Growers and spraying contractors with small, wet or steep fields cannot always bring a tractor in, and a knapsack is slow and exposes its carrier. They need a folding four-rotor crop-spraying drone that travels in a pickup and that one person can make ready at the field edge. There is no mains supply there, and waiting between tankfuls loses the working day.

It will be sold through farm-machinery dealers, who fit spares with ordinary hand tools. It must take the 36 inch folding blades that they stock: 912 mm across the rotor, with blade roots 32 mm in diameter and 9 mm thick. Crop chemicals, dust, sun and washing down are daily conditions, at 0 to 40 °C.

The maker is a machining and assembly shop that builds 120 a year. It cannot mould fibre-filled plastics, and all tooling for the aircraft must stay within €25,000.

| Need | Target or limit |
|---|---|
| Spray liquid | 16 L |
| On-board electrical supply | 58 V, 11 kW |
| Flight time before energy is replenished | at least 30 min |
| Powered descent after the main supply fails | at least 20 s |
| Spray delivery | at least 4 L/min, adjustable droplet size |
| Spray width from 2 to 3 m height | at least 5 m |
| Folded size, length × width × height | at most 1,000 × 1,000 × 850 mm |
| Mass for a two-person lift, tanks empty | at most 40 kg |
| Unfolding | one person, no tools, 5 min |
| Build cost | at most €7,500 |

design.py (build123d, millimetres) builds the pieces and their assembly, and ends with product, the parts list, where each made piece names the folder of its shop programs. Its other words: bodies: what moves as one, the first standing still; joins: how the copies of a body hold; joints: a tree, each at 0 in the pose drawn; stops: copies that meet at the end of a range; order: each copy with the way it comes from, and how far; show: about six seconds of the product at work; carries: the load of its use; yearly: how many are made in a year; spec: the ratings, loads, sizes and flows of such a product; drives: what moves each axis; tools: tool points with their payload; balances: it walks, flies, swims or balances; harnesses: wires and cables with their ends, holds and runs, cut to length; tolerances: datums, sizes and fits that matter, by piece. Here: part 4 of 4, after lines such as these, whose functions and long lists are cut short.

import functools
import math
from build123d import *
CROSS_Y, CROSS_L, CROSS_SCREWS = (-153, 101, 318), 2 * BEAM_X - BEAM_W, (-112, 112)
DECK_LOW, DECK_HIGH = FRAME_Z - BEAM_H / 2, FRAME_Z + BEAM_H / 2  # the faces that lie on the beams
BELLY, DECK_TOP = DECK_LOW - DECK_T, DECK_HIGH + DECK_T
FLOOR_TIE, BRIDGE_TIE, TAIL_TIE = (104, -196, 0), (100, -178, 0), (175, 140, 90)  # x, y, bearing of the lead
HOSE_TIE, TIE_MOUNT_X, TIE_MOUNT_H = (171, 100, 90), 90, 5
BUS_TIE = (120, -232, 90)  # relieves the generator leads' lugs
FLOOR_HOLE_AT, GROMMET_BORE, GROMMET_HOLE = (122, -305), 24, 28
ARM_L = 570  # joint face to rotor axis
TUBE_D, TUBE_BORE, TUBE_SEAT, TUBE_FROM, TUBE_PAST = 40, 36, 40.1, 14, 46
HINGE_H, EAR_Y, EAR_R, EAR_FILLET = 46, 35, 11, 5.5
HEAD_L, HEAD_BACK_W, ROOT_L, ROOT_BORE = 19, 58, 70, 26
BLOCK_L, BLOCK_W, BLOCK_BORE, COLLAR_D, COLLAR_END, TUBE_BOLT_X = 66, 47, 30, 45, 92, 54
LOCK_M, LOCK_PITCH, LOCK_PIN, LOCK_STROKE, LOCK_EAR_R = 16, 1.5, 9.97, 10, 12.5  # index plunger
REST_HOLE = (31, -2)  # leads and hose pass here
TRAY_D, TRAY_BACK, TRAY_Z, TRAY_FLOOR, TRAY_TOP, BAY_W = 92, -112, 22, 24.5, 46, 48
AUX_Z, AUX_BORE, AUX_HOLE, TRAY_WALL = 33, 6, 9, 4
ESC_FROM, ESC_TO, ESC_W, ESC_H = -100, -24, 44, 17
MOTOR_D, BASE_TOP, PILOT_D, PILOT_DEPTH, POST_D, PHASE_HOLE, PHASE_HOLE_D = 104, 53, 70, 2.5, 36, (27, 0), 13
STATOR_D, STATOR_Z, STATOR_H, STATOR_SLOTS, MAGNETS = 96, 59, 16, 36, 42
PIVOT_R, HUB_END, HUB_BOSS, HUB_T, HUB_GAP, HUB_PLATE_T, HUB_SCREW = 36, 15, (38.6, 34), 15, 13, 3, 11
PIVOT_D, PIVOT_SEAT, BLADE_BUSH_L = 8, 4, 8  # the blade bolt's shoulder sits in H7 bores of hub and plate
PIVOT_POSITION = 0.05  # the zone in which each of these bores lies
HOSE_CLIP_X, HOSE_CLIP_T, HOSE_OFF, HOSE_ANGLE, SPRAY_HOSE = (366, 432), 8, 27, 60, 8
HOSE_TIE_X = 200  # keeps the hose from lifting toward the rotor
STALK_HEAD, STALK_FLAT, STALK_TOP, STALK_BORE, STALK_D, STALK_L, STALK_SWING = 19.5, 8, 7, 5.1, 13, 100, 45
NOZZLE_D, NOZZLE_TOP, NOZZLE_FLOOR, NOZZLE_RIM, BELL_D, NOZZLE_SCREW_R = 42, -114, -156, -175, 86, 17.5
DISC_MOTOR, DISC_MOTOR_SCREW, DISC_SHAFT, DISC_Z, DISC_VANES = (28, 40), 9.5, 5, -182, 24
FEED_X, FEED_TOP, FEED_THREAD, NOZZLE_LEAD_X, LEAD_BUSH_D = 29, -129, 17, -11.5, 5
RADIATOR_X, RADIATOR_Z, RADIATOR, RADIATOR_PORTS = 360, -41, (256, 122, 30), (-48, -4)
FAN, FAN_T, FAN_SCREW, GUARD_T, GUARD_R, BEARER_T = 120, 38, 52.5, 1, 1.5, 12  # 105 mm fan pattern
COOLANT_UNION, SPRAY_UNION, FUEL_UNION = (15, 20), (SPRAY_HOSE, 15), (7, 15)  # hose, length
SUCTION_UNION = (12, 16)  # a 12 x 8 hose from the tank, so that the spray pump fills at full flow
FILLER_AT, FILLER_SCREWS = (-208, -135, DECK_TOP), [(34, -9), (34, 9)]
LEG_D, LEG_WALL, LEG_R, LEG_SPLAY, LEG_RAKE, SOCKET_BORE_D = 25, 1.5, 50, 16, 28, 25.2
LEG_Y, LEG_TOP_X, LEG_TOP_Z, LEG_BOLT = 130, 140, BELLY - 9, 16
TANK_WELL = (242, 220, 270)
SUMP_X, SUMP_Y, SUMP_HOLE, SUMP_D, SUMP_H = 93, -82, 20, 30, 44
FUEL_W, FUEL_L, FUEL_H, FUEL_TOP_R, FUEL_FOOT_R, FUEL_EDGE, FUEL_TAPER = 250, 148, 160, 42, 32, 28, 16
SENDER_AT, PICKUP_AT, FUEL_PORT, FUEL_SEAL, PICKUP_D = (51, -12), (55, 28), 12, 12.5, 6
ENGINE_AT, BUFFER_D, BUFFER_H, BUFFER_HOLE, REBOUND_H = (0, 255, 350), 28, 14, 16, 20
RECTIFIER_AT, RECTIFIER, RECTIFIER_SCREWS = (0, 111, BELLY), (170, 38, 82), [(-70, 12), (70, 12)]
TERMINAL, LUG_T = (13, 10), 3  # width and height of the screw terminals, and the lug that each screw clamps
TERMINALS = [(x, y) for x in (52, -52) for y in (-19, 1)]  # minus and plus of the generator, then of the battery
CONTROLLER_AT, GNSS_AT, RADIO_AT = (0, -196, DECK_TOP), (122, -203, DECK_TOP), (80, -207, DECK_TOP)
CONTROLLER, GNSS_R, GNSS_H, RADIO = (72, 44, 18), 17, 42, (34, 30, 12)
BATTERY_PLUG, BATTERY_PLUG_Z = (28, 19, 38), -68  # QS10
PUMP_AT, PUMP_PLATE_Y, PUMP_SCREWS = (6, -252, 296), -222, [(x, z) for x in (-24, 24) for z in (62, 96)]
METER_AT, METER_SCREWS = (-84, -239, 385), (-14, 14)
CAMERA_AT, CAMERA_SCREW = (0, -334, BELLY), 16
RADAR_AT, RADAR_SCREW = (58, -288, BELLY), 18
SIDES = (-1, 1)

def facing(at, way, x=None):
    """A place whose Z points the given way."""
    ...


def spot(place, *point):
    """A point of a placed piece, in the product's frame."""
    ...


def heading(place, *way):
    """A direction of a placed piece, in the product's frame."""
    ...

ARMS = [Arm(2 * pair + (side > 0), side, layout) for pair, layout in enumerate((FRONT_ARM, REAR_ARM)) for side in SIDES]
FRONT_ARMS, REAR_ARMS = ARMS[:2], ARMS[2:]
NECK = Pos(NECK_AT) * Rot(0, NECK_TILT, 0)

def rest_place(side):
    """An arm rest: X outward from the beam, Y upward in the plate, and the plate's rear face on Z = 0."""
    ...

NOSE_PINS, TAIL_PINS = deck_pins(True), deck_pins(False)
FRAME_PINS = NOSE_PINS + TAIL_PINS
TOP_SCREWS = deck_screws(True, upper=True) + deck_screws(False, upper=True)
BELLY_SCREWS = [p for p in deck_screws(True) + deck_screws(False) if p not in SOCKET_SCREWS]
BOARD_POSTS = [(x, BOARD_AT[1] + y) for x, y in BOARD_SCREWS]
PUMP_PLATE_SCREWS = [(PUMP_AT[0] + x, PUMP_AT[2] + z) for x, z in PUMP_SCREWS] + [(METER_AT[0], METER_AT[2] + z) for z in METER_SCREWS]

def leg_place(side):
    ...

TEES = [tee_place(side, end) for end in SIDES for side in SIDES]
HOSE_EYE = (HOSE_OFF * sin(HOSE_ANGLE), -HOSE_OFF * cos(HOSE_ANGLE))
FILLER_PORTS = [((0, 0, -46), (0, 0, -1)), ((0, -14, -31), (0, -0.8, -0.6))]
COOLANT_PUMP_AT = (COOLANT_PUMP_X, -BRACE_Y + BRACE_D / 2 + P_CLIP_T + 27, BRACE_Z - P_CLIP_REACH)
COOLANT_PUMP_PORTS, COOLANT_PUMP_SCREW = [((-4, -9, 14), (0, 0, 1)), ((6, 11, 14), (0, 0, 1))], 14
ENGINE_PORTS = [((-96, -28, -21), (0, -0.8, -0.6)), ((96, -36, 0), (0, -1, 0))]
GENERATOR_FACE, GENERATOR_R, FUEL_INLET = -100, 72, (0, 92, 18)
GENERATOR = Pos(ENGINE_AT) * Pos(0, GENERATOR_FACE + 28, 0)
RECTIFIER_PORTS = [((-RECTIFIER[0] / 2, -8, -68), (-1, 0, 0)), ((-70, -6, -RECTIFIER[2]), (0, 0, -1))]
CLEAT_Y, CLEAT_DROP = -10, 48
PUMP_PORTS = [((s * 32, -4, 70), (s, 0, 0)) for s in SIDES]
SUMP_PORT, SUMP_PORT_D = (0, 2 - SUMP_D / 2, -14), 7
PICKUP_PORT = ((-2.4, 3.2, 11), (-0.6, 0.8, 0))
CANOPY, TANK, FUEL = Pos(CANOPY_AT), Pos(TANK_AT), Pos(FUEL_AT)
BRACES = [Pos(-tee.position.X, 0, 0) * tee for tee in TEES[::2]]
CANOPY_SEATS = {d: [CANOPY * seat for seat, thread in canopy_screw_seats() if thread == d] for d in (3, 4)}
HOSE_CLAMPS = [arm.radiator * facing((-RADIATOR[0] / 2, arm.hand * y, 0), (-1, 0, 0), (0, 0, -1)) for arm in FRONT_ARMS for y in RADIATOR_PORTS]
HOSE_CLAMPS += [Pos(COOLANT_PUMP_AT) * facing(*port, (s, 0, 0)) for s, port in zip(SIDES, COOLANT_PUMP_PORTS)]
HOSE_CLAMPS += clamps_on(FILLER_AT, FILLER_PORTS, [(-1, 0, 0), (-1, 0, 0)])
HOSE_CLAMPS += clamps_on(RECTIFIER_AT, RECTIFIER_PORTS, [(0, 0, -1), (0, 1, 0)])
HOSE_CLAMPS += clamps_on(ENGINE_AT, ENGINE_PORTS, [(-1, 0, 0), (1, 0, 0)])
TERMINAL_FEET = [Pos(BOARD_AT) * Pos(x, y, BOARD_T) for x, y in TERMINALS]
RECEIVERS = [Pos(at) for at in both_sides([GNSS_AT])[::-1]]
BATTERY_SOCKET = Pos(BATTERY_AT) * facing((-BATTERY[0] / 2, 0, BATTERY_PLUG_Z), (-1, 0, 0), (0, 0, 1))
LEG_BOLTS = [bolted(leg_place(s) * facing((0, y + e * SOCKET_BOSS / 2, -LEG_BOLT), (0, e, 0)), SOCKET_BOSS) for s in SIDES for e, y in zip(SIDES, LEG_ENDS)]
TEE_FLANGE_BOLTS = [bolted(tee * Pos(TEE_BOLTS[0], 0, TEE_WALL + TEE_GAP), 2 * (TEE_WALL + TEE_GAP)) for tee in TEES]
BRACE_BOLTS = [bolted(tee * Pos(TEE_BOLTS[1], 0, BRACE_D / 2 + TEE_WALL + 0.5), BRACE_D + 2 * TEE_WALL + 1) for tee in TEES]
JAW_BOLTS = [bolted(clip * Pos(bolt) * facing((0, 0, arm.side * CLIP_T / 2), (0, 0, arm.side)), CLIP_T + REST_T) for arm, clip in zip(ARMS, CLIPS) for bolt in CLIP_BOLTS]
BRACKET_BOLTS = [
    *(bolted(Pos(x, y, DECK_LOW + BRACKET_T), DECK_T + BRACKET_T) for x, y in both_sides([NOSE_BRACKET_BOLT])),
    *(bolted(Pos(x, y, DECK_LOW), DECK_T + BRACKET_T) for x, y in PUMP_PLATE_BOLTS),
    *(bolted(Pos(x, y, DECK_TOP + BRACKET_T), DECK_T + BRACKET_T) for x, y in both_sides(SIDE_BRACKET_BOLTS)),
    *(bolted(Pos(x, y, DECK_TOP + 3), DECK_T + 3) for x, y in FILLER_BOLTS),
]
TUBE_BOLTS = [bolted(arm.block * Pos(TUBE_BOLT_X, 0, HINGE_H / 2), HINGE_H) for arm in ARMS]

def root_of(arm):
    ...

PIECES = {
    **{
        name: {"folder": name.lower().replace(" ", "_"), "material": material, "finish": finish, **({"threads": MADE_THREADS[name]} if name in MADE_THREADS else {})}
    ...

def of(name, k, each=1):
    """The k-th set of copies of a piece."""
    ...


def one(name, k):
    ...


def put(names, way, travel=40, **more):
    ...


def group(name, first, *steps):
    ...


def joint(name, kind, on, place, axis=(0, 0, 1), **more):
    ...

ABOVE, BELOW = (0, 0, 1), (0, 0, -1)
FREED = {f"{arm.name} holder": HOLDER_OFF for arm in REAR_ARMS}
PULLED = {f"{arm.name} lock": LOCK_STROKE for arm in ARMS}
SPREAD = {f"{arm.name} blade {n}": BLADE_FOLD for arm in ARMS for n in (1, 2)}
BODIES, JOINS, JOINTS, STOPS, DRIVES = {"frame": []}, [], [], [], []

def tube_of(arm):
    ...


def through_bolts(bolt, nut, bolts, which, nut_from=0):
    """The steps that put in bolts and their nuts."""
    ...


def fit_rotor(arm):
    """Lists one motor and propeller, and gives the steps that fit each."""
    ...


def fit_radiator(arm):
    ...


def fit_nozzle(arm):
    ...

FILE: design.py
def fit_arm(arm):
    """Lists one arm, and gives the steps that build it on the bench and pin it to its root."""
    k, body, tube, root = arm.index, f"{arm.name} arm", tube_of(arm), root_of(arm) + "-1"
    up, down, out, top, under = heading(arm.pod, *ABOVE), heading(arm.pod, *BELOW), heading(arm.pod, 1, 0, 0), heading(arm.pin, *ABOVE), heading(arm.pin, *BELOW)
    block, mount, cap, esc, lid, lamp, lens, clip, lock = (one(name, k) for name in ("Hinge block", "Motor mount", "Mount cap", "Speed controller", "Mount lid", "Lamp", "Lamp lens", "Arm clip", "Lock pin"))
    bushes, dowel, sleeve = of("Hinge bush", k, 2), one("Mount dowel", k), one("Bolt sleeve", k)
    BODIES[body] = [block, tube, mount, cap, esc, lid, lamp, lens, dowel, sleeve, *bushes, one("Mount grommet", k), one("Tube bolt", k), one("Tube nut", k), *of("Cap screw", k, 4), *of("Lid screw", k, 4)]
    BODIES[f"{arm.name} lock"] = [lock]
    JOINS.extend([[tube, block, "glue"], [cap, tube, "clamp"], [dowel, mount, "press"], [esc, mount, "glue"], [lamp, tube, "glue"], [lens, tube, "glue"], *([bush, block, "press"] for bush in bushes)])
    first = {f"{ARMS[k + 2].name} arm": ARMS[k + 2].fold} if arm.front else {}
    # The clip holds the arm folded. The lock's pin springs home only when the arm lies on its stop; until then its knob stands out.
    JOINTS.append(joint(body, "hinge", "frame", arm.pin, (0, 0, -arm.hand), range=[0, arm.fold], holds_by=[clip, tube], after={**PULLED, **first}))
    JOINTS.append(joint(f"{arm.name} lock", "slide", "frame", arm.lock, BELOW, range=[0, LOCK_STROKE], holds_by=[one("Lock body", k), lock]))
    STOPS.append({"joint": body, "at": arm.fold, "between": [block, root]})
    motor, propeller = fit_rotor(arm)
    back = heading(arm.pod, -1, 0, 0)
    threaded = [] if arm.front else [*(put(c, back, ARM_L) for c in of("Hose clip", k - 2, 2)[::-1]), put(one("Blade holder", k - 2), heading(arm.tube, 0, -arm.hand, 0), 130)]
    bench = [group(f"{arm.name} mount", mount, put(dowel, down)), put(f"@{arm.name} mount", up), put(cap, down), put(of("Cap screw", k, 4), down), put(one("Mount grommet", k), back, 10), put(esc, up), put(lamp, out), put(lens, out), *motor]
    bench += [*(fit_radiator if arm.front else fit_nozzle)(arm), put(lid, back, 80), put(of("Lid screw", k, 4), up), *propeller, *threaded]
    bench += [put(sleeve, back, 50), put(block, back, 90), put(bushes[0], under, 30), put(bushes[1], top, 30), *through_bolts("Tube bolt", "Tube nut", TUBE_BOLTS, [k])]
    return [
        group(body, tube, *bench),
        put(f"@{body}", heading(arm.block * Rot(0, 0, 20 * arm.hand * arm.front), 0, -arm.hand, 0), 45),
        put(one("Hinge pin", k), top, 62),
        put(one("Hinge washer", k), under, 15),
        put(one("Hinge nut", k), under, 15),
        put([one("Lock body", k), lock], under, 30),
    ]


def fit_legs():
    steps = [put(of("Leg socket", 0, 4), BELOW), put(of("Socket screw", 0, 8), BELOW)]
    for k, side in enumerate(SIDES):
        leg = one("Leg frame", k)
        JOINS.extend([sleeve, leg, "press"] for sleeve in of("Foot sleeve", k, 2))
        steps += [group(f"leg {k + 1}", leg, {"put": of("Foot sleeve", k, 2), "along": leg}), put(f"@leg {k + 1}", heading(leg_place(side), *BELOW))]
    steps += through_bolts("Leg bolt", "Leg nut", LEG_BOLTS, range(4))
    steps += [put(one("Brace", k), heading(place, *ABOVE)) for k, place in enumerate(BRACES)]
    for k, tee in enumerate(TEES):
        steps += [put(one("Tee half A", k), heading(tee, *ABOVE)), put(one("Tee half B", k), heading(tee, *BELOW))]
        steps += through_bolts("Tee bolt", "Tee nut", TEE_FLANGE_BOLTS, [k]) + through_bolts("Brace bolt", "Tee nut", BRACE_BOLTS, [k], 4)
    return steps


def fit_rest(name, k):
    face = heading(rest_place(1), *ABOVE)
    clips = [step for n in (k, k + 2) for step in (put(one("Arm clip", n), face, 15), *through_bolts("Clip bolt", "Clip nut", JAW_BOLTS, (2 * n, 2 * n + 1)))]
    outside, inside = (SIDES[k], 0, 0), (-SIDES[k], 0, 0)
    return [
        group(name, name + "-1", put(one("Rest grommet", k), face, 10), *clips),
        put(of("Rest spacer", k, 2), outside),
        put("@" + name, outside),
        put(of("Rest bolt", k, 2), outside),
        put(of("Rest washer", k, 2), inside, 15),
        put(of("Rest nut", k, 2), inside, 15),
    ]


def canopy_fixings(small, large, way, travel):
    return [put(one(name, k), heading(seat, *way), travel) for name, d in ((small, 3), (large, 4)) for k, seat in enumerate(CANOPY_SEATS[d])]


CLAMP_PAIRS = {"Coolant pump-1": 2, "Coolant filler-1": 3, "Rectifier-1": 4, "Engine-1": 5}


def fit_clamps(on):
    return [put(one("Hose clamp", k), heading(place, *ABOVE), 15) for k, place in enumerate(HOSE_CLAMPS) if k // 2 == CLAMP_PAIRS[on]]


AVIONICS = ["Flight controller-1", "Radio receiver-1", *of("Satellite receiver", 0, 2)]
PINNED = [deck for decks in (("Nose floor-1", "Tail floor-1"), ("Nose bridge-1", "Tail deck-1")) for deck, pins in zip(decks, (NOSE_PINS, TAIL_PINS)) for _ in pins]
JOINS += [
    *([one("Shear pin", k), deck, "press"] for k, deck in enumerate(PINNED)),
    *([terminal, "Distribution board-1", "solder"] for terminal in of("Bus terminal", 0, len(TERMINALS))),
    *([clamp, on, "clamp"] for on, k in CLAMP_PAIRS.items() for clamp in of("Hose clamp", k, 2)),
    *([post, "Nose floor-1", "press"] for post in of("Standoff", 0, len(BOARD_POSTS))),
    *([mount, "Nose floor-1", "glue"] for mount in of("Tie mount", 0, 2)),
    *([nut, "Nose bracket-1", "press"] for nut in of("Clinch nut", 0, 2) + of("Small clinch nut", 0, 2)),
    *([one("Clinch nut", 2 + k), one("Side bracket", k), "press"] for k in (0, 1)),
    *([box, "Nose bridge-1", "glue"] for box in AVIONICS),  # double-sided foam tape
    *([one("Pad", k), under, "glue"] for k, under in enumerate(("Side beam-1", "Side beam-2", "Tail deck-1", "Tail deck-1", "Nose floor-1"))),
    *([fitting, "Spray tank-1", "weld"] for fitting in ("Tank outlet-1", "Tank drain-1", "Filler neck-1", *of("Tank foot", 0, 4))),  # spin welds
    ["Vent valve-1", "Tank lid-1", "press"],
    ["Fuel neck-1", "Fuel tank-1", "weld"],
    *([fitting, "Fuel tank-1", "press"] for fitting in ("Fuel sender-1", "Pickup bush-1")),
    ["Fuel pickup-1", "Pickup bush-1", "press"],
    *([strap, held, "tie"] for strap in of("Battery strap", 0, 2) for held in ("Battery-1", "Nose floor-1")),  # drawn tight and closed by hook and loop
    *(["Fuel strap-1", held, "tie"] for held in ("Fuel tank-1", "Tail deck-1")),  # drawn tight and buckled
    *([clip, "Brace-1", "clamp"] for clip in of("Pump clip", 0, 2)),
]

CLINCHING = canopy_fixings("Small clinch nut", "Clinch nut", BELOW, 8)
ORDER = [
    {"put": ["Cross beam-1"]},
    put("Side beam-1", (-1, 0, 0)),
    put("Side beam-2", (1, 0, 0)),
    put(["Cross beam-2", "Cross beam-3"], ABOVE, 50),
    group("floor", "Nose floor-1", put(of("Standoff", 0, len(BOARD_POSTS)), BELOW), put(of("Floor grommet", 0, 2), ABOVE), put(of("Tie mount", 0, 2), BELOW)),
    put("@floor", BELOW),
    put("Tail floor-1", BELOW),
    put([root_of(arm) + "-1" for arm in ARMS], ABOVE),
    put(of("Shear pin", 0, len(FRAME_PINS)), BELOW, 15),
    put(of("Belly screw", 0, len(BELLY_SCREWS)), BELOW),
    *fit_legs(),
    put("Rectifier-1", BELOW),
    put(of("Rectifier screw", 0, 2), ABOVE),
    group("engine", "Engine-1", put(of("Buffer sleeve", 0, 4), ABOVE), put(of("Rebound buffer", 0, 4), ABOVE)),
    put("@engine", BELOW),
    put(of("Engine buffer", 0, 4), ABOVE),
    put(of("Buffer washer", 0, 4), ABOVE),
    put(of("Buffer screw", 0, 4), ABOVE, 55),
    group("nose bracket", "Nose bracket-1", *CLINCHING[:4]),
    put("@nose bracket", ABOVE),
    put("Pump plate-1", BELOW),
    *through_bolts("Bracket bolt", "Bracket nut", BRACKET_BOLTS, range(4)),
    put(["Spray pump-1", "Flow meter-1"], (0, -1, 0)),
    put(of("Pump screw", 0, len(PUMP_PLATE_SCREWS)), (0, 1, 0)),
    put(["Camera-1", *of("Camera glass", 0, 3)], BELOW),
    put("Radar-1", BELOW, 20),
    put(of("Sensor screw", 0, 4), ABOVE),
    group("board", "Distribution board-1", put(of("Bus terminal", 0, len(TERMINALS)), ABOVE)),
    put("@board", ABOVE),
    put(of("Board screw", 0, len(BOARD_POSTS)), ABOVE),
    put(of("Terminal screw", 0, len(TERMINALS)), ABOVE),
    group(
        "bridge",
        "Nose bridge-1",
        *(group(f"side bracket {k + 1}", one("Side bracket", k), CLINCHING[4 + k]) for k in (0, 1)),
        put(["@side bracket 1"], ABOVE),
        put(["@side bracket 2"], ABOVE),
        put(["Coolant filler-1", "Pressure cap-1"], ABOVE, 80),
        *through_bolts("Bracket bolt", "Bracket nut", BRACKET_BOLTS, range(4, 10)),
    ),
    put("@bridge", ABOVE, 80),
    put("Tail deck-1", ABOVE),
    put(of("Shear pin", 1, len(FRAME_PINS)), ABOVE, 15),
    put(of("Deck screw", 0, len(TOP_SCREWS)), ABOVE),
    put(AVIONICS, ABOVE),
    *fit_rest("Left arm rest", 0),
    *fit_rest("Right arm rest", 1),
    put(of("Pad", 0, 4), ABOVE, 10),
    put("Pad-5", BELOW, 10),
    put(["Battery-1", "Battery plug-1"], BELOW, 150),
    {"put": of("Battery strap", 0, 2), "in_place": "threaded"},
    put(of("Pump clip", 0, 2), ABOVE),
    put("Coolant pump-1", (0, 1, 0)),
    put(of("Pump clip screw", 0, 2), (0, -1, 0)),
    *(step for on in CLAMP_PAIRS for step in fit_clamps(on)),
    group("spray tank", "Spray tank-1", put(["Tank outlet-1", "Tank drain-1", *of("Tank foot", 0, 4)], BELOW), *(put(name + "-1", heading(NECK, *ABOVE)) for name in ("Filler neck", "Strainer", "Lid gasket", "Tank lid", "Vent valve"))),
    put("@spray tank", ABOVE, 340),
    put(of("Tank sleeve", 0, 4), BELOW, 50),
    put(of("Tank cushion", 0, 4), BELOW, 10),
    put(of("Tank washer", 0, 4), BELOW, 10),
    put(of("Tank bolt", 0, 4), BELOW, 55),
    group("fuel tank", "Fuel tank-1", put("Pickup bush-1", ABOVE), put(["Fuel sender-1", "Fuel pickup-1"], ABOVE, FUEL_H), *(put(name + "-1", ABOVE) for name in ("Fuel neck", "Fuel gasket", "Fuel cap"))),
    put("@fuel tank", ABOVE),
    {"put": ["Fuel strap-1"], "in_place": "threaded"},
    *(step for arm in REAR_ARMS + FRONT_ARMS for step in fit_arm(arm)),
    put("Canopy-1", ABOVE, 80),
    *canopy_fixings("Small canopy washer", "Canopy washer", ABOVE, 10),
    *canopy_fixings("Small canopy screw", "Canopy screw", ABOVE, 15),
]

# Wiring
#
# 58 V bus: the generator and rectifier at J1 and J18. At take-off mass it takes 9.3 kW or 160 A, 83% of the generator with the rectifier's loss:
#   J3 to J6   speed controllers, 38 A each for lift; each drives its motor without sensors, and feeds the lamp
#              and two radiator fans (front, 12 V 1.5 A) or a disc motor (rear, 58 V 3.4 A)
#   J12        spray pump, 1 A, fused 3 A
# The buffer battery (360 A) floats on the bus at J2 and J19. It starts the engine, adds 210 A to the generator for full thrust,
#   and alone lands the aircraft on 180 A, for 30 seconds at most.
# Four 1 A stages, each behind its own fuse:
#   +12V_A, +12V_B  the flight controller's two feeds at J11, 0.7 A from either (with 5 V for the satellite and radio receivers)
#   +12V_SENSORS    flow meter J13, radar J15 and camera J16, 0.65 A
#   +24V            coolant pump J14, 0.63 A
# CAN: flight controller, speed controllers J7 to J10, radar, engine controller J17. Heading comes from the two satellite receivers.
# Plugs are packed with silicone grease; soldered ends and lugs get glue-lined shrink sleeve, and the grommets are filled with silicone.
# The handset disarms the motors and stops the engine; pulling the battery's plug, under the nose, then leaves the aircraft dead.

ARM_PLUG_X = {True: 64, False: 40}  # front and rear arms
CONTROLLER_NETS = ["+12V_A", "GND", "CAN_H", "CAN_L", "PUMP", "FLOW", "VIDEO", "GND", "+12V_B", "GND"]
ENGINE_NETS = ["ENGINE_12V", "GND", "INJECTOR", "IGNITION", "THROTTLE", "FUEL_PUMP", "SENSOR_5V", "SENSOR_GND", "CRANK", "THROTTLE_AT", "AIR", "HEAT"]
SERIAL = ["+5V", "GND", "TX", "RX"]
COLOURS = {"GND": "black", "CAN_H": "yellow", "CAN_L": "green"}
LEAD_OFF = 5  # from a deck to the middle of an arm's lead
ESC_Z = TRAY_FLOOR + ESC_H / 2
HERE = Location()


def plug(ref, **more):
    return {"board": "Distribution board-1", "ref": ref, **more}


def lead(on, place, at, out, by="lead", **more):
    return {"on": on, "by": by, "at": spot(place, *at), "out": heading(place, *out), **more}


def tie(on, place, at, along):
    return {"tie": on, "at": spot(place, *at), "along": heading(place, *along)}


def tape(on, place, at, along):
    return {"by": "tape", "on": on, "at": spot(place, *at), "along": heading(place, *along)}


def wires(start, end, nets, size, amps):
    """Wires pin for pin; the first two carry the current."""
    return [[net, f"{start}.{k}", f"{end}.{k}", f"{size} silicone {COLOURS.get(net, 'red' if k < 3 else 'white')}", amps if k < 3 else 0.05] for k, net in enumerate(nets, 1)]

def arm_lead(arm):
    """From the board through root, joint and tube to the speed controller; the slack for folding lies in the tube."""
    s, k = arm.side, arm.index
    way = [spot(arm.root, x, 0, 0) for x in (-ROOT_L, -HEAD_L)]
    way += [spot(arm.pin * Rot(0, 0, arm.hand * arm.fold * part), 0, -arm.hand * (EAR_Y - 6), 0) for part in (0.25, 0.5, 0.75)]
    way += [spot(arm.block, x, -arm.hand * y, 0) for x, y in ((25, 7), (TUBE_BOLT_X, 10.5), (COLLAR_END, 10))]
    way += [spot(arm.tube, x, 0, z) for x, z in ((280, 0), (ARM_L - 70, -6))]
    if arm.front:
        holds, runs = {"nose": tie("Nose floor-1", HERE, (s * FLOOR_TIE[0], FLOOR_TIE[1], DECK_LOW + LEAD_OFF), (s, 0, 0))}, [["nose", 725, *way, "esc"]]
        power, pair = [51, "nose"], [105, "nose"]
    else:
        holds = {
            "fork": {"at": [s * (ARM_PLUG_X[False] + 6), -191, 477], "along": [s * 0.7, 1, 0.3]},  # the CAN pair leaves the lead here, well under the bridge's cut edge
            "nose": tie("Nose bridge-1", HERE, (s * BRIDGE_TIE[0], BRIDGE_TIE[1], DECK_HIGH - LEAD_OFF), (s, 0, 0)),
            "tail": tie("Tail floor-1", HERE, (s * TAIL_TIE[0], TAIL_TIE[1], DECK_LOW + LEAD_OFF), (0, 1, 0)),
        }
        runs = [["nose", 395, [s * 152, -176, 488], [s * 178, -145, 484], spot(rest_place(s) * Pos(REST_HOLE), -4, 3, 0), "tail"], ["tail", 740, *way, "esc"]]
        power, pair = [27, "fork", 62, "nose"], [94, "fork"]
    return {
        "name": f"{arm.name} arm lead",
        "after": one("Hinge nut", k),
        "ends": {"power": plug(f"J{3 + k}", keyed="by length"), "can": plug(f"J{7 + k}", keyed="any CAN socket serves"), "esc": lead(one("Speed controller", k), arm.pod, (ESC_TO - 6, 0, TRAY_FLOOR), BELOW)},
        "holds": holds,
        "runs": [["power", *power], {"via": ["can", *pair], "cover": "twisted"}, *({"via": run, "cover": "braid"} for run in runs)],
        "wires": [*wires("power", "esc", ["GND", "+58V"], "AWG10", 42), *([net, f"can.{n}", f"esc.{n + 2}", f"AWG26 silicone {COLOURS[net]}", 0.05] for n, net in enumerate(COLOURS, 1))],
    }


def pod_leads(arm):
    k, esc = arm.index, one("Speed controller", arm.index)
    trefoil = {str(n): spot(arm.pod * Pos(*PHASE_HOLE, STATOR_Z) * Rot(0, 0, 120 * n), 3.15, 0, 0) for n in (1, 2, 3)}
    phases = {
        "name": f"{arm.name} phase leads",
        "after": esc,
        "ends": {"esc": lead(esc, arm.pod, (ESC_TO, 0, ESC_Z + 2), (1, 0, 0), "solder", row=heading(arm.pod, 0, 1, 0)), "motor": lead(one("Stator", k), arm.pod, (*PHASE_HOLE, STATOR_Z), BELOW, pins=trefoil)},
        "runs": [["esc", 105, spot(arm.pod, -2, 20, ESC_Z), spot(arm.pod, 20, 22, ESC_Z), "motor"]],
        "wires": [[phase, f"esc.{n}", f"motor.{n}", "AWG10 silicone black", 46] for n, phase in enumerate("UVW", 1)],
    }
    lamp = {
        "name": f"{arm.name} lamp lead",
        "after": one("Lamp", k),
        "ends": {"esc": lead(esc, arm.pod, (ESC_TO, 0, TRAY_FLOOR + 3), (1, 0, 0), "solder", row=heading(arm.pod, 0, 1, 0)), "lamp": lead(one("Lamp", k), arm.pod, (TUBE_PAST - 6, 0, 6), (-1, 0, 0))},
        "runs": [["esc", 70, spot(arm.pod, -6, 0, 16), "lamp"]],
        "wires": wires("esc", "lamp", ["LAMP", "GND"], "AWG26", 0.1),
    }
    return [phases, lamp, (fan_lead if arm.front else nozzle_lead)(arm, lead(esc, arm.pod, (ESC_FROM, 0, AUX_Z), (-1, 0, 0), "solder", row=heading(arm.pod, 0, 1, 0)))]


def fan_lead(arm, outlet):
    """It arches over to the radiator's outer corner and forks there to the outer and the inner fan."""
    inner, outer = of("Fan", arm.index, 2)
    y = -arm.hand * (FAN / 2 + 1.6)
    return {
        "name": f"{arm.name} fan lead",
        "after": one("Bearer cap screw", 4 * arm.index),
        "ends": {"esc": outlet, "outer": lead(outer, arm.guard, (FAN, y * 0.8, 20), (1, 0, 0)), "inner": lead(inner, arm.guard, (-8, y, 20), (1, 0, 0))},
        "holds": {"fork": {"at": spot(arm.guard, FAN + 30, y * 0.9, 24), "along": heading(arm.guard, -1, 0, -0.3)}},
        "runs": [
            {"via": ["esc", 245, spot(arm.pod, TRAY_BACK - 22, y * 0.4, AUX_Z), spot(arm.pod, -95, y * 1.1, 10), spot(arm.pod, -35, y, -45), "fork"], "cover": "sleeve"},
            ["fork", 32, "outer"],
            ["fork", 165, spot(arm.guard, FAN, y, 20), "inner"],
        ],
        "wires": [wire for fan in ("outer", "inner") for wire in wires("esc", fan, ["FAN", "GND"], "AWG26", 0.75)],
    }


def nozzle_lead(arm, outlet):
    k, y = arm.index - 2, arm.hand
    way = [spot(arm.pod, *p) for p in ((TRAY_BACK - 22, y * 20, 25), (-105, y * 34, -5), (-50, y * 22, -38))]
    return {
        "name": f"{arm.name} nozzle lead",
        "after": one("Stalk bolt", k),
        "ends": {"esc": outlet, "motor": lead(one("Disc motor", k), arm.nozzle, (NOZZLE_LEAD_X, 0, NOZZLE_FLOOR + DISC_MOTOR[1]), ABOVE)},
        "holds": {"stalk": tie(one("Nozzle stalk", k), arm.nozzle, (-STALK_D / 2 - 2.5, 0, -65), BELOW)},
        "runs": [{"via": ["esc", 270, *way, "stalk"], "cover": "sleeve"}, ["stalk", 52, "motor"]],
        "wires": wires("esc", "motor", ["DISC", "GND", "SPEED"], "AWG22", 3.4),
    }


def belly_lead(name, ref, end, way, through, nets, size, amps, **holds):
    """From a unit under the nose up through a grommet to the board; through is the side and the lead's place in the grommet."""
    x, y = through[0] * FLOOR_HOLE_AT[0] + through[1], FLOOR_HOLE_AT[1] + through[2]
    return {
        "name": f"{name} lead",
        "after": "Pump clip screw-1",
        "ends": {"board": plug(ref), "unit": end},
        "holds": holds,
        "runs": [{"via": ["unit", *way, [x, y, BELLY - 6], [x, y, DECK_LOW + 6], "board"], "cover": "braid"}],
        "wires": wires("board", "unit", nets, size, amps),
    }


def under_floor(x, y, *along):
    return tape("Nose floor-1", HERE, (x, y, BELLY - 2.1), along)


def receiver_lead(name, side, y, length, end, nets):
    socket = lead("Flight controller-1", Pos(CONTROLLER_AT), (side * CONTROLLER[0] / 2, y, 7), (side, 0, 0), f"JST GH {len(nets)}", row=[0, 1, 0], keyed="by length")
    return {"name": f"{name} lead", "after": "Flight controller-1", "ends": {"controller": socket, "unit": end}, "runs": [["controller", length, "unit"]], "wires": wires("controller", "unit", nets, "AWG28", 0.4)}


def lugs(side):
    """The crimped lugs on the generator's terminals (side 1) or the battery's."""
    first = 2 * (side < 0)
    return {pole: lead(one("Bus terminal", k), TERMINAL_FEET[k], (0, 0, TERMINAL[1]), (side, 0, 0), "ring M6", row=list(ABOVE)) for k, pole in enumerate(("minus", "plus"), first)}


def bus_fork(side):
    return {"at": [side * (FLOOR_HOLE_AT[0] - 18), FLOOR_HOLE_AT[1], DECK_LOW + 21], "along": [-side, 0, 0.4]}


def bus_wires(end):
    return [["GND", "minus.1", f"{end}.1", "35 mm2 silicone black", 160], ["+58V", "plus.1", f"{end}.2", "35 mm2 silicone red", 160]]


HARNESSES = [
    *(harness for arm in ARMS for harness in (arm_lead(arm), *pod_leads(arm))),
    {
        "name": "generator leads",
        "after": "Board screw-1",
        "ends": {**lugs(1), "can": plug("J17", keyed="any CAN socket serves"), "rectifier": lead("Rectifier-1", Pos(RECTIFIER_AT), (RECTIFIER[0] / 2, 0, -62), (1, 0, 0))},
        "holds": {
            "leg": tape("Leg frame-2", leg_place(1), (-LEG_D / 2 - 10.5, -LEG_Y, -48), (0, -1, 0)),
            "floor": tie("Nose floor-1", HERE, (*BUS_TIE[:2], BELLY - 10.8), (0, -1, 0)),
            "fork": bus_fork(1),
        },
        "runs": [
            {"via": ["rectifier", 285, [138, 70, 396], "leg", 118, "floor", 140, [124, -280, 424], [123, -303, 455], "fork"], "cover": "braid"},
            ["fork", 44, "minus"],
            ["fork", 44, "plus"],
            {"via": ["fork", 75, [78, -288, 500], "can"], "cover": "twisted"},
        ],
        "wires": [*bus_wires("rectifier"), *([net, f"can.{n}", f"rectifier.{n + 2}", f"AWG26 silicone {COLOURS[net]}", 0.05] for n, net in enumerate(COLOURS, 1))],
    },
    {
        "name": "battery lead",
        "after": "Battery-1",
        "ends": {**lugs(-1), "battery": lead("Battery plug-1", BATTERY_SOCKET, (0, 0, BATTERY_PLUG[0]), ABOVE, "solder", row=list(ABOVE), pitch=16)},
        "holds": {"fork": bus_fork(-1)},
        "runs": [{"via": ["battery", 245, [-175, -222, 382], [-150, -282, 398], [-123, -303, 455], "fork"], "cover": "braid"}, ["fork", 44, "minus"], ["fork", 44, "plus"]],
        "wires": bus_wires("battery"),
    },
    {
        "name": "generator phases",  # they hang in a loop that takes the engine's shake, and are tied to the cleat before the terminals
        "after": "Buffer screw-1",
        "ends": {"engine": lead("Engine-1", GENERATOR, (0, 0, -GENERATOR_R), BELOW), "rectifier": lead("Rectifier-1", Pos(RECTIFIER_AT), (0, 0, -RECTIFIER[2]), BELOW, "ferrule", row=[1, 0, 0], pitch=12)},
        "holds": {"cleat": tie("Rectifier-1", Pos(RECTIFIER_AT), (0, 0, -RECTIFIER[2] - CLEAT_DROP), ABOVE)},
        "runs": [["engine", 220, [0, 146, 218], "cleat", 44, "rectifier"]],
        "wires": [[phase, f"engine.{n}", f"rectifier.{n}", "25 mm2 silicone black", 131] for n, phase in enumerate("UVW", 1)],
    },
    {
        "name": "engine loom",
        "after": "Buffer screw-1",
        "ends": {"engine": lead("Engine-1", GENERATOR * Rot(0, -30, 0), (0, 0, -GENERATOR_R), BELOW), "rectifier": lead("Rectifier-1", Pos(RECTIFIER_AT), (55, 0, -RECTIFIER[2]), BELOW, "Deutsch 12", row=[1, 0, 0])},
        "runs": [{"via": ["engine", 205, [56, 146, 245], "rectifier"], "cover": "braid"}],
        "wires": wires("rectifier", "engine", ENGINE_NETS, "AWG20", 3),
    },
    {
        "name": "fuel gauge lead",
        "after": "Fuel strap-1",
        "ends": {"sender": lead("Fuel sender-1", FUEL, (*SENDER_AT, FUEL_H + 9), ABOVE), "rectifier": lead("Rectifier-1", Pos(RECTIFIER_AT), (66, RECTIFIER[1] / 2, -14), (0, 1, 0), "JST PH 2", row=[1, 0, 0])},
        "holds": {"tank": {"by": "tape", "on": "Fuel tank-1", "at": spot(FUEL, 72, FUEL_L / 2 + 2, 70), "along": [0, 0, -1]}},
        "runs": [{"via": ["sender", 195, spot(FUEL, 76, 15, FUEL_H + 8), spot(FUEL, 74, 68, FUEL_H - 2), "tank", 285, [55, 276, DECK_TOP + 4], [50, 272, BELLY], [55, 220, BELLY - 14], "rectifier"], "cover": "sleeve"}],
        "wires": wires("rectifier", "sender", ["FUEL", "GND"], "AWG26", 0.05),
    },
    {
        "name": "controller lead",
        "after": "Flight controller-1",
        "ends": {"board": plug("J11"), "controller": lead("Flight controller-1", Pos(CONTROLLER_AT), (0, -CONTROLLER[1] / 2, 7), (0, -1, 0), f"JST GH {len(CONTROLLER_NETS)}", row=[1, 0, 0])},
        "runs": [["board", 65, "controller"]],
        "wires": wires("board", "controller", CONTROLLER_NETS, "AWG26", 0.7),
    },
    *(receiver_lead(f"satellite receiver {k + 1}", s, 12, 82, lead(one("Satellite receiver", k), RECEIVERS[k] * Rot(0, 0, s * 45), (0, GNSS_R, 7), (0, 1, 0)), SERIAL) for k, s in enumerate(SIDES)),
    receiver_lead("radio", 1, -11, 29, lead("Radio receiver-1", Pos(RADIO_AT), (-RADIO[0] / 2, 0, 6), (-1, 0, 0)), [*SERIAL, "VIDEO"]),
    belly_lead("spray pump", "J12", lead("Spray pump-1", Pos(PUMP_AT), (-16, -16, 104), ABOVE), [85, "floor", 165], (-1, 6, -6), ["VPUMP", "GND", "PUMP"], "AWG22", 1, floor=under_floor(-52, -300, -1, -0.2, 0)),
    belly_lead("flow meter", "J13", lead("Flow meter-1", Pos(METER_AT), (0, METER_AT[1] - PUMP_PLATE_Y, 8), (0, -1, 0)), [108, "floor", 145], (-1, 1, -8), ["+12V_SENSORS", "GND", "FLOW"], "AWG26", 0.05, floor=under_floor(-88, -326, -1, -0.2, 0)),
    belly_lead("coolant pump", "J14", lead("Coolant pump-1", Pos(COOLANT_PUMP_AT), (-23, 0, -55), (-1, 0, 0)), [540, [-200, -228, 160], [-170, -200, 290]], (-1, -4, -8), ["+24V", "GND"], "AWG24", 0.63),
    belly_lead("radar", "J15", lead("Radar-1", Pos(RADAR_AT), (27, -20, -12), (1, 0, 0)), [115], (1, -6, -8), ["+12V_SENSORS", *COLOURS], "AWG26", 0.15),
    belly_lead("camera", "J16", lead("Camera-1", Pos(CAMERA_AT), (11, 0, -18), (1, 0, 0)), [56, "floor", 170], (1, 0, -10), ["+12V_SENSORS", "GND", "VIDEO", "GND"], "AWG26", 0.5, floor=under_floor(62, -328, 1, 0.1, 0)),
]

# Hoses: pump, rectifier, engine, right radiator, left radiator, filler; tank, pump, flow meter, nozzles; fuel tank, engine

COOLANT, SPRAY, PETROL = ("blue silicone hose", *COOLANT_UNION), ("clear PU hose", *SPRAY_UNION), ("clear PU petrol hose", *FUEL_UNION)
SPRAY_MAIN = ("clear PU hose", *SUCTION_UNION)


def hose(name, medium, first, way, last, sleeved=(), **holds):
    """first and last: the copy, its place, and the foot and direction of its union; sleeved: the holds behind which it wears a chafe sleeve."""
    kind, d, length = medium
    rim = 2 if medium is COOLANT else 0  # a coolant hose is centred in its union; its end is given toward the bore's rim
    ends = {end: lead(on, place * facing(foot, out), (rim, 0, length), ABOVE, "fitting") for end, (on, place, foot, out) in (("from", first), ("to", last))}
    way = ["from", *way, "to"]
    stops = [k for k, step in enumerate(way) if isinstance(step, str)]
    runs = [{"via": way[a : b + 1], **({"cover": "sleeve"} if way[a] in sleeved else {})} for a, b in zip(stops, stops[1:])]
    return {"name": f"{name} hose", "after": "Lock body-2", "ends": ends, "holds": holds, "runs": runs, "cables": [{"kind": kind, "d": d, "from": "from", "to": "to"}]}


def radiator_port(arm, k):
    return one("Radiator", arm.index), arm.radiator, (-RADIATOR[0] / 2, arm.hand * RADIATOR_PORTS[k], 0), (-1, 0, 0)


def nozzle_hose(arm):
    s, k, eye = arm.side, arm.index - 2, (arm.hand * HOSE_EYE[0], HOSE_EYE[1])
    inner, outer = ({"by": clip, "at": spot(arm.tube, x + HOSE_CLIP_T / 2, *eye), "along": heading(arm.tube, 1, 0, 0)} for clip, x in zip(of("Hose clip", k, 2), HOSE_CLIP_X))
    holds = {"tail": tie("Tail deck-1", HERE, (s * HOSE_TIE[0], HOSE_TIE[1], DECK_HIGH - 4.2), (0, 1, 0)), "inner": inner, "outer": outer}
    holds["tube"] = tie(tube_of(arm), arm.tube * Rot(arm.hand * HOSE_ANGLE, 0, 0), (HOSE_TIE_X, 0, -TUBE_D / 2 - 4.2), (1, 0, 0))
    way = [420 if s < 0 else 585, [s * 180, -196, 440], [s * 188, -104, 452], spot(rest_place(s) * Pos(REST_HOLE), 4, -5, 0), "tail"]
    way += [390, [s * 205, 175, 470], spot(arm.tube, 60, arm.hand * 36, -36), "tube", HOSE_CLIP_X[0] - HOSE_TIE_X + 4.5, "inner", HOSE_CLIP_X[1] - HOSE_CLIP_X[0] + 0.5, "outer"]
    way += [258, spot(arm.pod, -45, arm.hand * 28, -40), spot(arm.nozzle, 4, arm.hand * 16, -55)]
    return hose(f"{arm.name} nozzle", SPRAY, (*METER, (s * 4, 0, 32), (s, 0, 0)), way, (one("Nozzle fitting", k), arm.nozzle, (FEED_X, 0, FEED_TOP), ABOVE), ["outer"], **holds)


LEFT, RIGHT = FRONT_ARMS
FILLER, COOLANT_PUMP, ENGINE = ("Coolant filler-1", Pos(FILLER_AT)), ("Coolant pump-1", Pos(COOLANT_PUMP_AT)), ("Engine-1", Pos(ENGINE_AT))
PUMP, METER, COLD_PLATE = ("Spray pump-1", Pos(PUMP_AT)), ("Flow meter-1", Pos(METER_AT)), ("Rectifier-1", Pos(RECTIFIER_AT))
CROSSING = {
    **{side: tie(one("Tie mount", s > 0), HERE, (s * TIE_MOUNT_X, CROSS_Y[0], BELLY - TIE_MOUNT_H - 7.7), (-1, 0, 0)) for side, s in (("right", 1), ("left", -1))},
    **{arm.name: tie(tube_of(arm), arm.tube * Rot(-arm.hand * 45, 0, 0), (112, 0, -TUBE_D / 2 - 7.7), (-arm.side, 0, 0)) for arm in FRONT_ARMS},
}
HARNESSES += [
    hose("rectifier feed", COOLANT, (*COOLANT_PUMP, *COOLANT_PUMP_PORTS[1]), [485, [-158, -178, 250], [-184, -140, 310], [-184, -60, 360], [-172, 60, 386]], (*COLD_PLATE, *RECTIFIER_PORTS[0])),
    hose("engine feed", COOLANT, (*COLD_PLATE, *RECTIFIER_PORTS[1]), [155], (*ENGINE, *ENGINE_PORTS[0])),
    hose("hot", COOLANT, (*ENGINE, *ENGINE_PORTS[1]), [360, [140, 95, 355], "leg", 375, [222, -200, 448], [280, -190, 456], [296, -110, 512]], radiator_port(RIGHT, 1), leg=tape("Leg frame-2", leg_place(1), (LEG_D / 2 + 7.7, -LEG_Y, -50), (0, -1, 0.3))),
    hose("crossover", COOLANT, radiator_port(RIGHT, 0), [111, RIGHT.name, 335, [282, -200, 482], [225, -200, 430], "right", 2 * TIE_MOUNT_X + 1, "left", 335, [-225, -200, 430], [-282, -200, 482], LEFT.name, 111], radiator_port(LEFT, 0), [RIGHT.name, "left"], **CROSSING),
    hose("return", COOLANT, radiator_port(LEFT, 1), [340, [-290, -110, 500], [-275, -205, 455], [-230, -215, 432]], (*FILLER, *FILLER_PORTS[1])),
    hose("suction", COOLANT, (*FILLER, *FILLER_PORTS[0]), [330, [-212, -160, 375], [-238, -195, 325], [-234, -180, 252], [-186, -190, 225]], (*COOLANT_PUMP, *COOLANT_PUMP_PORTS[0])),
    hose("tank", SPRAY_MAIN, ("Tank outlet-1", TANK * Pos(SUMP_X, SUMP_Y, -TANK_WELL[2]), SUMP_PORT, (0, -1, 0)), [245, [100, -190, 240], [115, -228, 285], [105, -250, 340]], (*PUMP, *PUMP_PORTS[1])),
    hose("pressure", SPRAY, (*PUMP, *PUMP_PORTS[0]), [290, [-66, -256, 340], [-52, -235, 286], [-83, -210, 262], [-112, -205, 285]], (*METER, (0, 0, -21), BELOW)),
    *map(nozzle_hose, REAR_ARMS),
    hose("fuel", PETROL, ("Fuel pickup-1", FUEL * Pos(*PICKUP_AT, FUEL_H), *PICKUP_PORT), [365, [20, 268, 668], [10, 300, 570], [5, 343, 500]], (*ENGINE, FUEL_INLET, ABOVE)),
]


def pivot_bores(z):
    """Both blade bolts pass through plate and hub at once, so each piece holds their distance closely."""
    bores = [[s * PIVOT_R, 0, z] for s in SIDES]
    return {"general": "ISO 2768-mK", "datums": [[0, HUB_SCREW, 0], bores[0]], "features": [{"at": at, "d": PIVOT_D, "size": "H7", "position": PIVOT_POSITION} for at in bores]}


product = {
    "name": "Folding four-rotor hybrid crop sprayer, 16 L",
    "yearly": 120,
    "pieces": PIECES,
    "bodies": BODIES,
    "joins": JOINS,
    "joints": JOINTS,
    "stops": STOPS,
    "drives": DRIVES,
    "balances": True,
    "tools": [{"on": "Spray tank-1", "at": spot(TANK, 0, 0, -100), "payload_kg": 16}],
    "carries": [{"on": ["Spray tank-1"], "newtons": 160}, {"on": ["Fuel tank-1"], "newtons": 35}],
    "order": ORDER,
    "harnesses": HARNESSES,
    "tolerances": {"Propeller hub": pivot_bores(HUB_T - PIVOT_SEAT / 2), "Hub plate": pivot_bores(HUB_PLATE_T / 2)},
    "spec": {
        "grams": 36000,
        "size": [800, 800, 740],
        "volts": 58,
        "watts": 11000,
        "hot": {"Engine-1": 95},  # its water jacket
        "loads": [{"in": "Spray tank-1", "bar": 0.05}],  # the liquid's head and the vent; the pump only draws from it
        "flows": [
            {"of": "water", "bar": 0.05, "in": spot(TANK, 0, 0, -100), "out": spot(TANK * Pos(SUMP_X, SUMP_Y, -TANK_WELL[2]) * Pos(SUMP_PORT), 0, 2 - SUCTION_UNION[1], 0), "bore": 6},
            *({"of": "water", "bar": 0.3, "in": spot(arm.nozzle, FEED_X, 0, FEED_TOP + 12), "out": spot(arm.nozzle, 24, 0, NOZZLE_FLOOR - 2.2), "bore": 2} for arm in REAR_ARMS),
        ],
    },
    "show": [
        {"move": PULLED, "seconds": 0.3},
        {"move": {f"{arm.name} arm": arm.fold for arm in REAR_ARMS}, "seconds": 1},
        {"move": {f"{arm.name} arm": arm.fold for arm in FRONT_ARMS}, "seconds": 1},
        {"move": {**FREED, **dict.fromkeys(PULLED, 0), **{f"{arm.name} nozzle": arm.swing for arm in REAR_ARMS}}, "seconds": 0.8},
        {"move": SPREAD, "seconds": 0.8},
        {"move": {**{drive["joint"]: 1080 for drive in DRIVES}, **{f"{arm.name} rotor": -1080 * arm.hand for arm in ARMS}}, "seconds": 2.5, "steady": True},
    ],
}
